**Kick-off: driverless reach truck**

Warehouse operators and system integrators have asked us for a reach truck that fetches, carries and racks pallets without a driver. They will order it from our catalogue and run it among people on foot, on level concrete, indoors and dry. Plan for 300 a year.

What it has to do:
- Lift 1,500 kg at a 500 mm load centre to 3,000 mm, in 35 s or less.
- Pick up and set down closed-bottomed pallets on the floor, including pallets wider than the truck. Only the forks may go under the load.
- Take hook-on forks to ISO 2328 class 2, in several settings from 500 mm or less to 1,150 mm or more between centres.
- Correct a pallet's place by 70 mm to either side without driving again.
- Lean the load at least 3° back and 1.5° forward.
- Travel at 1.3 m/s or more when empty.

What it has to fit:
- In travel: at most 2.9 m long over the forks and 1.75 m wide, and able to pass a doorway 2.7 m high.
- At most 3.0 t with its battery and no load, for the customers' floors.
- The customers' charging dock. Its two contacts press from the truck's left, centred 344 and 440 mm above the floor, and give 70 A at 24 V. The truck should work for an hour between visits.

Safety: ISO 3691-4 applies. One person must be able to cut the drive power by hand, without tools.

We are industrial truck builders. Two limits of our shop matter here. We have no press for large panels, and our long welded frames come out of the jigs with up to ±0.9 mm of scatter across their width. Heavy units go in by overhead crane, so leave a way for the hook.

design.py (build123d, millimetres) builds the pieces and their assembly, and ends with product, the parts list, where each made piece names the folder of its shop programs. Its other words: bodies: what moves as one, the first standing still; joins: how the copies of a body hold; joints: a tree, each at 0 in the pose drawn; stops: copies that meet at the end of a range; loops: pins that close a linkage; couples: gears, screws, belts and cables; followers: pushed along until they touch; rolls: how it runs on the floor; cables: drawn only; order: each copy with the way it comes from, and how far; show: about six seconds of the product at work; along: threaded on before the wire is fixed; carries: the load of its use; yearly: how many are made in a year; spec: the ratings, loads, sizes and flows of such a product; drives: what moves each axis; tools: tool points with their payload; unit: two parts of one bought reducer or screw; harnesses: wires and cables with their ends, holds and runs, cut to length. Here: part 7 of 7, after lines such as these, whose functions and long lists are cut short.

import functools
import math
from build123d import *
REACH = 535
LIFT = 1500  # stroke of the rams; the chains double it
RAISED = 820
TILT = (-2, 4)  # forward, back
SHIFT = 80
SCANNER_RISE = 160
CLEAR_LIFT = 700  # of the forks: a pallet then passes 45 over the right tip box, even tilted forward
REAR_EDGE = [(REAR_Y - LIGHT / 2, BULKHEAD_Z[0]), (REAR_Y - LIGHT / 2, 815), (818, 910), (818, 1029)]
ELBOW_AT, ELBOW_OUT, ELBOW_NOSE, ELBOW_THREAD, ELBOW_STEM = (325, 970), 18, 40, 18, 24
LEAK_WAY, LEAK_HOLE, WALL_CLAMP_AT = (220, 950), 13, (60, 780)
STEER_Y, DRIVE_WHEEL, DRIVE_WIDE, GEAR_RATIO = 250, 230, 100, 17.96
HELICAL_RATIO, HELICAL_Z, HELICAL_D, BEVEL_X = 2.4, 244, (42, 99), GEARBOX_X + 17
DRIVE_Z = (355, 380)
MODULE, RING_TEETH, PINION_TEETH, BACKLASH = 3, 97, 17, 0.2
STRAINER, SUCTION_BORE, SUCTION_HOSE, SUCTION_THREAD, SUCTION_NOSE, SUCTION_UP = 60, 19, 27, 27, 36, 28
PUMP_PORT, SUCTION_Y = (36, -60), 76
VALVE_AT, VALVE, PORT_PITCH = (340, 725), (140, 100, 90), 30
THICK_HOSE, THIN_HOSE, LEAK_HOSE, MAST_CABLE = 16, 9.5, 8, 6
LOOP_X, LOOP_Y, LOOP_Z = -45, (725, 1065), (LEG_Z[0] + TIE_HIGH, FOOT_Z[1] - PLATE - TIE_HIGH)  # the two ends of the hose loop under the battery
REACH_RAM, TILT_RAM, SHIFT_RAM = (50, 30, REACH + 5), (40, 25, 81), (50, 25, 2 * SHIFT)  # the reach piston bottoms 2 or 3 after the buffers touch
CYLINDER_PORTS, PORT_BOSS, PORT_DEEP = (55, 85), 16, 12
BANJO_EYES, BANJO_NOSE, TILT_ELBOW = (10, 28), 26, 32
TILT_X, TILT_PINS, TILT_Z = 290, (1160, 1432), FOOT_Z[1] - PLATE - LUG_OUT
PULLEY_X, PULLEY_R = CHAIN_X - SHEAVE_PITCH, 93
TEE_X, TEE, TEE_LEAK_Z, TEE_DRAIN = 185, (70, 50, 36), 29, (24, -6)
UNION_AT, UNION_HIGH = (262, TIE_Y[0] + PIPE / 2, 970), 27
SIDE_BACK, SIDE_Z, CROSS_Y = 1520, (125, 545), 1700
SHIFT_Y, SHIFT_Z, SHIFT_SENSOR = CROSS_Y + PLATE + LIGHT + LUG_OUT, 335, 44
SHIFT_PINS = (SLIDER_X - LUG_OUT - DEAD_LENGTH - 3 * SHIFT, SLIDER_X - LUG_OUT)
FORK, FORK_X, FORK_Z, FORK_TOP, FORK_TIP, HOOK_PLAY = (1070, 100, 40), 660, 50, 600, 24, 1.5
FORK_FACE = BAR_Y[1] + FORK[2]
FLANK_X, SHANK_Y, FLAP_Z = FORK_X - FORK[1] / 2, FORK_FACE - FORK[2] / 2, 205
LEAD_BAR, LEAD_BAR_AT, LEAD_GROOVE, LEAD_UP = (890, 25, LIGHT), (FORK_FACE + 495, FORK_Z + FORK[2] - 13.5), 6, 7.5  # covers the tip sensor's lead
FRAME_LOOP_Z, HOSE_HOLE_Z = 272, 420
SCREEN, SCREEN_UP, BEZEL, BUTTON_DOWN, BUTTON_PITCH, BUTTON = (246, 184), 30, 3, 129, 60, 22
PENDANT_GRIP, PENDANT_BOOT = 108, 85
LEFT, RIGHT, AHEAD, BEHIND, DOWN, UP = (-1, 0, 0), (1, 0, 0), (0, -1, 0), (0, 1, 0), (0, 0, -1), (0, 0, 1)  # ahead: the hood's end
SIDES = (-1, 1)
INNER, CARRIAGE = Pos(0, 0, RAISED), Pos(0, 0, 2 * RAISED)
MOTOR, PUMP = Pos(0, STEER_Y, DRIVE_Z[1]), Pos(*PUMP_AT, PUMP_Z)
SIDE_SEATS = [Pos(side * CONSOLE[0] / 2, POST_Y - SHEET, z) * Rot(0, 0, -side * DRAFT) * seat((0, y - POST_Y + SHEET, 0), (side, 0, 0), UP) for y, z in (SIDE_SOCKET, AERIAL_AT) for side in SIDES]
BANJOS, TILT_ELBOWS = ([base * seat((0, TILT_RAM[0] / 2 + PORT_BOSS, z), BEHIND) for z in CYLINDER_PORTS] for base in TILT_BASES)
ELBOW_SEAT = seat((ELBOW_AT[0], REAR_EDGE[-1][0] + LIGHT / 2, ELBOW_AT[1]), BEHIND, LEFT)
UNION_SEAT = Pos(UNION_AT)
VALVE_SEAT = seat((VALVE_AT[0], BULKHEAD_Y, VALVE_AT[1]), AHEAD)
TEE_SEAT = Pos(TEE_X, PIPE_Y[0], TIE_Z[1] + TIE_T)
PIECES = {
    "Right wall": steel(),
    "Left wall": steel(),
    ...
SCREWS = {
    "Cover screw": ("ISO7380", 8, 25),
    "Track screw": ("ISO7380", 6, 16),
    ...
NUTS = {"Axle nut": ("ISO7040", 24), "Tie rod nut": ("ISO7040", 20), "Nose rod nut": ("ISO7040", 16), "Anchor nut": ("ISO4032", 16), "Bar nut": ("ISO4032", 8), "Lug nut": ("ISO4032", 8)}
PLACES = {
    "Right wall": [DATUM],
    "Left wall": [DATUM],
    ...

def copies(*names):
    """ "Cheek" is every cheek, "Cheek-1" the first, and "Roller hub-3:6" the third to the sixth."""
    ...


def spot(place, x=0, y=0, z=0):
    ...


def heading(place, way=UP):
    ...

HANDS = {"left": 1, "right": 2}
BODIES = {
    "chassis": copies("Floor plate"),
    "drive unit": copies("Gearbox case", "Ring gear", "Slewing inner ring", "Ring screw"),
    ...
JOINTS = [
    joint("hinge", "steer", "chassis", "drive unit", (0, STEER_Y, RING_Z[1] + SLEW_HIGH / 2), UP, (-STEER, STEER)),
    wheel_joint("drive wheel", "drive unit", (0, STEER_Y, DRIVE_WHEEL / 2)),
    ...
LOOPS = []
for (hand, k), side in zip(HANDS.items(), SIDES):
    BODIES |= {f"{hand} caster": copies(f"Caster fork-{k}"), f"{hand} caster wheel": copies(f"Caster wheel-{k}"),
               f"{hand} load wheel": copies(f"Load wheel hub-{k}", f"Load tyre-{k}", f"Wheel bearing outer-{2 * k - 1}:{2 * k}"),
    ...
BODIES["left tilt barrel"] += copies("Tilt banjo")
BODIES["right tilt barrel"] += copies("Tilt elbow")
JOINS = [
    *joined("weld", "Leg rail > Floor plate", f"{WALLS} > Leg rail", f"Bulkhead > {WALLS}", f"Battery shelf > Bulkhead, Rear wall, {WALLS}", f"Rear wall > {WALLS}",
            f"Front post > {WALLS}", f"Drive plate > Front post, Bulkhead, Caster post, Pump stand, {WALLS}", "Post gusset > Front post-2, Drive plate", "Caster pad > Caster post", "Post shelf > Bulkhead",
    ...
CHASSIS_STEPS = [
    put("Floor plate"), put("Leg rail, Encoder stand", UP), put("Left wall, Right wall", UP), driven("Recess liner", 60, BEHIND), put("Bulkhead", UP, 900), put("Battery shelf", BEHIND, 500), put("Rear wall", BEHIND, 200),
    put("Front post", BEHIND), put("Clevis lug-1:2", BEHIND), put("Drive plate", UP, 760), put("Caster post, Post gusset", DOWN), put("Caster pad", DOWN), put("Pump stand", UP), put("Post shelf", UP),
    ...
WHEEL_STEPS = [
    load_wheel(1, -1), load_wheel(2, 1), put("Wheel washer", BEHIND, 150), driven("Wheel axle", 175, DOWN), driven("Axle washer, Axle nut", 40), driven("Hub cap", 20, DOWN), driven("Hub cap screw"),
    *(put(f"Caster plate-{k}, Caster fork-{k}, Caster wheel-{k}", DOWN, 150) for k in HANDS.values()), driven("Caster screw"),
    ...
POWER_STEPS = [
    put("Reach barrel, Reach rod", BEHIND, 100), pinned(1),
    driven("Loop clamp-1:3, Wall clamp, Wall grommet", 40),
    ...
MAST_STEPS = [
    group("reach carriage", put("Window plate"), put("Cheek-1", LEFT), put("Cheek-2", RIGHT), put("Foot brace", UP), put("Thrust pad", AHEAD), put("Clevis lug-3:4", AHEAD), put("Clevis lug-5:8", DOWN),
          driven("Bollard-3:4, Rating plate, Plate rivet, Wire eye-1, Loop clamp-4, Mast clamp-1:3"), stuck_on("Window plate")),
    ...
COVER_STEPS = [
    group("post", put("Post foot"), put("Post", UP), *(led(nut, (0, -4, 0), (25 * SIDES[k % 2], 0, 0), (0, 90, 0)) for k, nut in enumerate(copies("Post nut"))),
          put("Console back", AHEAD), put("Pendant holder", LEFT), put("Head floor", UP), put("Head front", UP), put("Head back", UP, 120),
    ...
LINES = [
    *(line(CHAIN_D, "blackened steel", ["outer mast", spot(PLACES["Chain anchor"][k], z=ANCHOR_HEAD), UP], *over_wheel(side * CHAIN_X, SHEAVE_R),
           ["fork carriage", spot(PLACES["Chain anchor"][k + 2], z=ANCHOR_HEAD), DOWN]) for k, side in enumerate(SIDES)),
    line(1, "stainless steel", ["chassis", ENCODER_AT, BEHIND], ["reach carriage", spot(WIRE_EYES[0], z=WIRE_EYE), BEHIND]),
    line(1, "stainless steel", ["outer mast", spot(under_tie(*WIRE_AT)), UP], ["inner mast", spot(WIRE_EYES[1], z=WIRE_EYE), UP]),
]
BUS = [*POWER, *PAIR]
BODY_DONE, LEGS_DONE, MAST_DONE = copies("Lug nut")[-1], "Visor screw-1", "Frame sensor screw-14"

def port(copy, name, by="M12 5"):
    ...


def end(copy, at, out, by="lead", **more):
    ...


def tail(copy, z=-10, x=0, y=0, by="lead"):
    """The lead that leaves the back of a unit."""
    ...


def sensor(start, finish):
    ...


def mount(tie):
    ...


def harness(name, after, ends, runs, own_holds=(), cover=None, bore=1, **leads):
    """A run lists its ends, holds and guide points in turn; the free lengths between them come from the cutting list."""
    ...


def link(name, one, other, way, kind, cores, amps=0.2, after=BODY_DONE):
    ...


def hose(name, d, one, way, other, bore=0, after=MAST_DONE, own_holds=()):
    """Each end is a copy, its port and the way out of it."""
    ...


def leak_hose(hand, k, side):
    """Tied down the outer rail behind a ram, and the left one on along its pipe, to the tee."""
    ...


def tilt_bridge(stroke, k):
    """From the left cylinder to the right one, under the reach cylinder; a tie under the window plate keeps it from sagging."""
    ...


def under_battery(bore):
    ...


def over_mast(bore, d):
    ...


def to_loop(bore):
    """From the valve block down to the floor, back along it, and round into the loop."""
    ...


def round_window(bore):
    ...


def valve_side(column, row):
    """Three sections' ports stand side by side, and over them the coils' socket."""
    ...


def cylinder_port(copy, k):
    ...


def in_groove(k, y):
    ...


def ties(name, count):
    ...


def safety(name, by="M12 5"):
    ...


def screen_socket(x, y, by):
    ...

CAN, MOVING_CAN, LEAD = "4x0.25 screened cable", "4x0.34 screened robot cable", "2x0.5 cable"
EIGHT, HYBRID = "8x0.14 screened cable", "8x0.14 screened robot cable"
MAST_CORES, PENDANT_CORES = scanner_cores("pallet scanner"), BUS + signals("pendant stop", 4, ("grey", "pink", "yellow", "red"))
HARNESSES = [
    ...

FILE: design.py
    link("Button row", tail("Button row-1", -16, 55, -BUTTON_DOWN), screen_socket(55, -80, "JST PH 4"), [(55, 312, 1280)], "4x0.14 cable", BUS, after="Panel nut-4"),
    *(harness(f"{hand.title()} aerial", "Panel nut-4", {"a": tail(f"Aerial-{k}", -12), "b": screen_socket(side * 100, -20, "SMA")}, [["a", (side * 125, 318, 1340), "b"]],
              cables=[{"kind": "coax", "d": 1.8, "from": "a", "to": "b"}]) for (hand, k), side in zip(HANDS.items(), SIDES)),
    link("Pendant", tail("Pendant boot-1", -PENDANT_GRIP - PENDANT_BOOT), end("Pendant socket-1", spot(SIDE_SEATS[0], z=18), heading(SIDE_SEATS[0]), "M12 8"),
         [(-160, 392, 1300), (-220, 390, 1165), (-272, 325, 1210)], "8x0.25 screened cable", PENDANT_CORES, after="Pendant-1"),
    link("Mast", safety("mast", "M12 8"), port("Bus hub-1", "c", "M12 8"),
         [(-270, 388, 700), (-170, 420, 600), "panel", (-148, 450, 370), (-130, 390, 230), (-112, 440, 110), "floor", (-125, LOOP_Y[0] + 10, LOOP_Z[0]), (-92, LOOP_Y[0] + 50, LOOP_Z[0]),
          *under_battery(1), *round_window(1), (250, 1368, 760), (125, 1425, 850)], HYBRID, MAST_CORES, 1, MAST_DONE),
    link("Height encoder", port("Bus hub-1", "a"), port("Height encoder-1", "bus"), [(-25, 1430, 852)], CAN, BUS, after=MAST_DONE),
    link("Inclinometer", port("Bus hub-1", "b"), port("Inclinometer-1", "bus"), [(30, 1445, 855), (-140, 1445, 855)], CAN, BUS, after=MAST_DONE),
    link("Carriage", port("Bus hub-1", "d", "M12 8"), port("Bus hub-2", "d", "M12 8"),
         [(175, 1430, 910), (205, 1405, 955), *over_mast(1, MAST_CABLE), spot(CARRIAGE, 90, 1555, 245), spot(CARRIAGE, 20, 1560, 350), spot(CARRIAGE, -45, 1580, 480)], HYBRID, MAST_CORES, 0.8, MAST_DONE),
    link("Pallet scanner", port("Bus hub-2", "c", "M12 8"), port("Scanner-3", "bus", "M12 8"),
         [spot(CARRIAGE, -92, 1580, 440), spot(CARRIAGE, -100, 1620, 200), spot(CARRIAGE, -140, 1670, 20)], HYBRID, MAST_CORES, after=MAST_DONE),
    link("Shift sensor", port("Bus hub-2", "b"), port("Shift barrel-1", "bus"), [spot(CARRIAGE, -128, 1575, 415)], CAN, BUS, after=MAST_DONE),
    link("Frame", port("Bus hub-2", "a"), port("Frame box-1", "bus in"),
         [spot(CARRIAGE, -155, 1585, 440), spot(CARRIAGE, -145, 1650, FRAME_LOOP_Z + 15), spot(CARRIAGE, -115, 1715, FRAME_LOOP_Z), "carriage", spot(CARRIAGE, 85, 1790, FRAME_LOOP_Z), *ties("frame", 2),
          spot(CARRIAGE, -450, 1845, 320)], MOVING_CAN, BUS, 0.6, MAST_DONE),
    link("Frame link", port("Frame box-1", "bus out") | {"after": MAST_DONE}, port("Frame box-2", "bus in") | {"after": MAST_DONE},
         [spot(CARRIAGE, -385, 1838, 442), *ties("link", 3), spot(CARRIAGE, 385, 1838, 442)], CAN, BUS, 0.5, mount("link 2")),

    link("Load camera", port("Load camera-1", "bus"), port("Frame box-2", "bus out"),
         [spot(CARRIAGE, 120, 1800, 700), "backrest", spot(CARRIAGE, 350, 1790, 630), spot(CARRIAGE, 370, 1765, 480), spot(CARRIAGE, 460, 1775, 420)], CAN, BUS, 0.35, MAST_DONE),
    # A fork's leads climb its inner flank, ahead of the bars, and swing about a tie over the middle notch: so they reach all five
    *(harness(f"{hand.title()} fork", MAST_DONE, {"tip": end(f"Fork tip sensor-{k}", in_groove(k, LEAD_BAR[0] / 2 + 1), AHEAD), "flap": port(f"Flap switch-{k}", "bus"),
                                                  **{f"{name} input": port(f"Frame box-{k}", name) for name in ("tip", "flap")}},
              [["tip", *ties("dab", 3), f"{hand} heel", spot(CARRIAGE, side * 570, 1893, 105), f"{hand} switch", f"{hand} shank", spot(CARRIAGE, side * 480, SHANK_Y, 585), f"{hand} rail"],
               ["flap", f"{hand} shank"],
               *([f"{hand} rail", spot(CARRIAGE, side * 388, y, 620), spot(CARRIAGE, side * 415, y - 15, 480), f"{name} input"] for name, y in (("tip", 1785), ("flap", 1795)))],
              {dab: {"by": "glue", "on": f"Fork-{k}", "at": in_groove(k, y), "along": AHEAD} for dab, y in zip(ties("dab", 3), (146, -147, -440))},
              cables=[sensor("tip", "tip input"), sensor("flap", "flap input")]) for (hand, k), side in zip(HANDS.items(), SIDES)),
    # 11.8 L/min pass the suction line's 19 bore at 0.7 m/s
    hose("Suction hose", SUCTION_HOSE, ("Suction strainer-1", spot(PLACES["Suction strainer"][0], -SUCTION_NOSE, 0, SUCTION_UP), LEFT), [(150, 328, 655), (122, 293, 574), (150, 256, 490)],
         ("Suction elbow-1", spot(PUMP, -SUCTION_NOSE, SUCTION_Y, PUMP_PORT[1]), LEFT), after=BODY_DONE),
    hose("Pressure hose", THICK_HOSE, ("Gear pump-1", spot(PUMP, 0, -PUMP_PORT[0], PUMP_PORT[1]), AHEAD), [(320, 72, 490), (378, 150, 620), (398, 375, 830)],
         ("Valve block-1", (395, 450, VALVE_AT[1] + VALVE[1] / 2), UP), after=BODY_DONE),
    hose("Return hose", THICK_HOSE, ("Valve block-1", (355, 440, VALVE_AT[1] + VALVE[1] / 2), UP), [(363, 380, 850)],
         ("Tank filter-1", spot(PLACES["Tank filter"][0], z=6), UP), after=BODY_DONE),
    hose("Wall hose", THICK_HOSE, ("Valve block-1", spot(VALVE_SEAT), BEHIND), [(338, 640, 728), (332, 705, 820), (328, 715, 920)], ("Wall elbow-1", spot(ELBOW_SEAT, z=-ELBOW_STEM), AHEAD), after=BODY_DONE),
    hose("Lift hose", THICK_HOSE, ("Wall elbow-1", spot(ELBOW_SEAT, 0, -ELBOW_NOSE, ELBOW_OUT), DOWN), [(200, 805, 858), "rear wall", (95, 850, 540), (165, 1090, 400), (240, 1337, 560)],
         ("Pipe union-1", spot(UNION_SEAT, z=-ELBOW_STEM), DOWN), 1),
    *(leak_hose(hand, k, side) for (hand, k), side in zip(HANDS.items(), SIDES)),
    hose("Leak return hose", LEAK_HOSE, ("Valve block-1", spot(VALVE_SEAT, PORT_PITCH), BEHIND),
         [(368, 660, 730), (345, 735, 830), (250, 765, 925), (LEAK_WAY[0], REAR_EDGE[-1][0], LEAK_WAY[1]), (190, 852, 925), (90, 800, 860), "rear wall", (65, 850, 560), (130, 1090, 420), (200, 1337, 570)],
         ("Pipe tee-1", spot(TEE_SEAT, *TEE_DRAIN), DOWN), -1),
    *(each for k, stroke in enumerate(("out", "in")) for each in (
        hose(f"Reach {stroke} hose", THIN_HOSE, valve_side(0, k), [(150 + 16 * k, 370, 610), (160, 120 + 30 * k, DRIVE_Z[1])], cylinder_port("Reach barrel-1", k), after=BODY_DONE),
        hose(f"Tilt {stroke} hose", THIN_HOSE, valve_side(1, k), [*to_loop(k - 3), (-90, TILT_PINS[0] + CYLINDER_PORTS[k] - 20, 160)],
             (f"Tilt banjo-{k + 1}", spot(BANJOS[k], BANJO_NOSE, 0, BANJO_EYES[0]), RIGHT), k - 3),
        tilt_bridge(stroke, k),
        hose(f"Shift {stroke} hose", THIN_HOSE, valve_side(2, k),
             [*to_loop(k - 1), *round_window(k - 1), *over_mast(k - 1, THIN_HOSE),
              *(spot(CARRIAGE, PULLEY_X - 9 + 10 * k, CROSS_Y + y, z) for y, z in ((-85, 268), (-46, 340), (10, HOSE_HOLE_Z))), spot(CARRIAGE, 50, SHIFT_Y + 14 + 12 * k, HOSE_HOLE_Z)],
             ("Shift barrel-1", spot(CARRIAGE, SHIFT_PINS[0] + CYLINDER_PORTS[k], SHIFT_Y + SHIFT_RAM[0] / 2 + 9, SHIFT_Z + 11), UP), k - 1))),
]

PAYLOAD, LOAD_CENTRE = 1500, 500
LOAD_AT = spot(CARRIAGE, 0, FORK_FACE + LOAD_CENTRE, FORK_Z + FORK[2])

product = {
    "name": "Driverless reach truck",
    "yearly": 300,
    "pieces": {**{name: piece if "bought" in piece else {"folder": name.lower().replace(" ", "_"), **piece} for name, piece in PIECES.items()},
               **{name: {"bought": f"{standard} M{d}x{length}"} for name, (standard, d, length) in SCREWS.items()},
               **{name: {"bought": f"{standard} M{d}"} for name, (standard, d) in NUTS.items()}},
    "bodies": BODIES,
    "joins": JOINS,
    "joints": JOINTS,
    "loops": LOOPS,
    "stops": [{"joint": "reach", "at": 0, "between": ["Roller ring-2", "Buffer-1"]}, {"joint": "reach", "at": -REACH, "between": ["Window plate-1", "Rear buffer-1"]},
              *({"joint": "tilt", "at": at, "between": ["Tilt rod-1", "Tilt barrel-1"]} for at in TILT),
              *({"joint": "lift", "at": at, "between": ["Lift rod-1", "Lift barrel-1"]} for at in (-RAISED, LIFT - RAISED)),
              *({"joint": "side shift", "at": at, "between": ["Shift rod-1", "Shift barrel-1"]} for at in (-SHIFT, SHIFT)),
              *({"joint": "scanner rise", "at": at, "between": ["Scanner slider-1", "Scanner guide-1"]} for at in (0, SCANNER_RISE))],
    "couples": [{"follows": "steering pinion", "drive": "steer", "ratio": -RING_TEETH / PINION_TEETH, "between": ["Steering pinion-1", "Ring gear-1"]},
                {"follows": "bevel shaft", "drive": "drive wheel", "ratio": GEAR_RATIO / HELICAL_RATIO, "between": ["Gearbox shaft-1", "Gearbox output-1"], "unit": True},
                {"follows": "traction rotor", "drive": "bevel shaft", "ratio": -HELICAL_RATIO, "between": ["Gearbox input-1", "Gearbox shaft-1"], "unit": True},
                {"follows": "hoist", "drive": "lift", "ratio": 1, "cable": True}],
    "followers": [{"joint": "scanner rise", "between": ["Scanner bracket-1", "Mast sill-1"], "toward": -1}],
    "rolls": {"along": AHEAD, "driven_by": "drive wheel",
              "wheels": [["drive wheel", "Drive wheel-1"], *([f"{hand} {wheel}", f"{tyre}-{k}"] for hand, k in HANDS.items() for wheel, tyre in (("load wheel", "Load tyre"), ("caster wheel", "Caster wheel")))]},
    "drives": [{"joint": "drive wheel", "by": ["Traction motor-1", "Traction rotor-1"], "rated": 215, "peak": 520, "speed": 747, "brake": True, "with": "steer"},
               {"joint": "steer", "by": ["Steering motor-1", "Steering shaft-1"], "rated": 400, "peak": 700, "speed": 45},
               {"joint": "reach", "by": ["Reach barrel-1", "Reach rod-1"], "rated": 15000, "peak": 18000, "speed": 120},
               # Tilt and lift are rated for both of their cylinders, of which the left one is named
               {"joint": "tilt", "by": ["Tilt barrel-1", "Tilt rod-1"], "rated": 22000, "peak": 27000, "speed": 1.5},
               {"joint": "lift", "by": ["Lift barrel-1", "Lift rod-1"], "rated": 45000, "peak": 49000, "speed": 50},
               {"joint": "side shift", "by": ["Shift barrel-1", "Shift rod-1"], "rated": 15000, "peak": 21000, "speed": 40}],
    "tools": [{"on": "Fork-1", "at": LOAD_AT, "payload_kg": PAYLOAD}],
    "cables": LINES,
    "harnesses": HARNESSES,
    "order": sum(CHASSIS_STEPS + WHEEL_STEPS + POWER_STEPS + MAST_STEPS + COVER_STEPS, []),
    "show": [{"move": {"side shift": 60}, "seconds": 0.6}, {"move": {"lift": 60, "tilt": 3, "side shift": 0}, "seconds": 0.8}, {"move": {"reach": -REACH}, "seconds": 1.2},
             {"move": {"lift": CLEAR_LIFT / 2 - RAISED}, "seconds": 1.6}, {"move": {"drive wheel": 360}, "seconds": 1.4}, {"move": {"steer": 60}, "seconds": 0.6}],
    "carries": [{"on": copies("Fork"), "newtons": PAYLOAD * 9.81}],
    "spec": {"grams": 2700000, "volts": 24,
             "flows": [{"of": "hydraulic oil", "bar": 145, "in": spot(UNION_SEAT, z=UNION_HIGH + 3), "out": spot(barrel, z=35), "bore": 6} for barrel in PLACES["Lift barrel"]]},
}
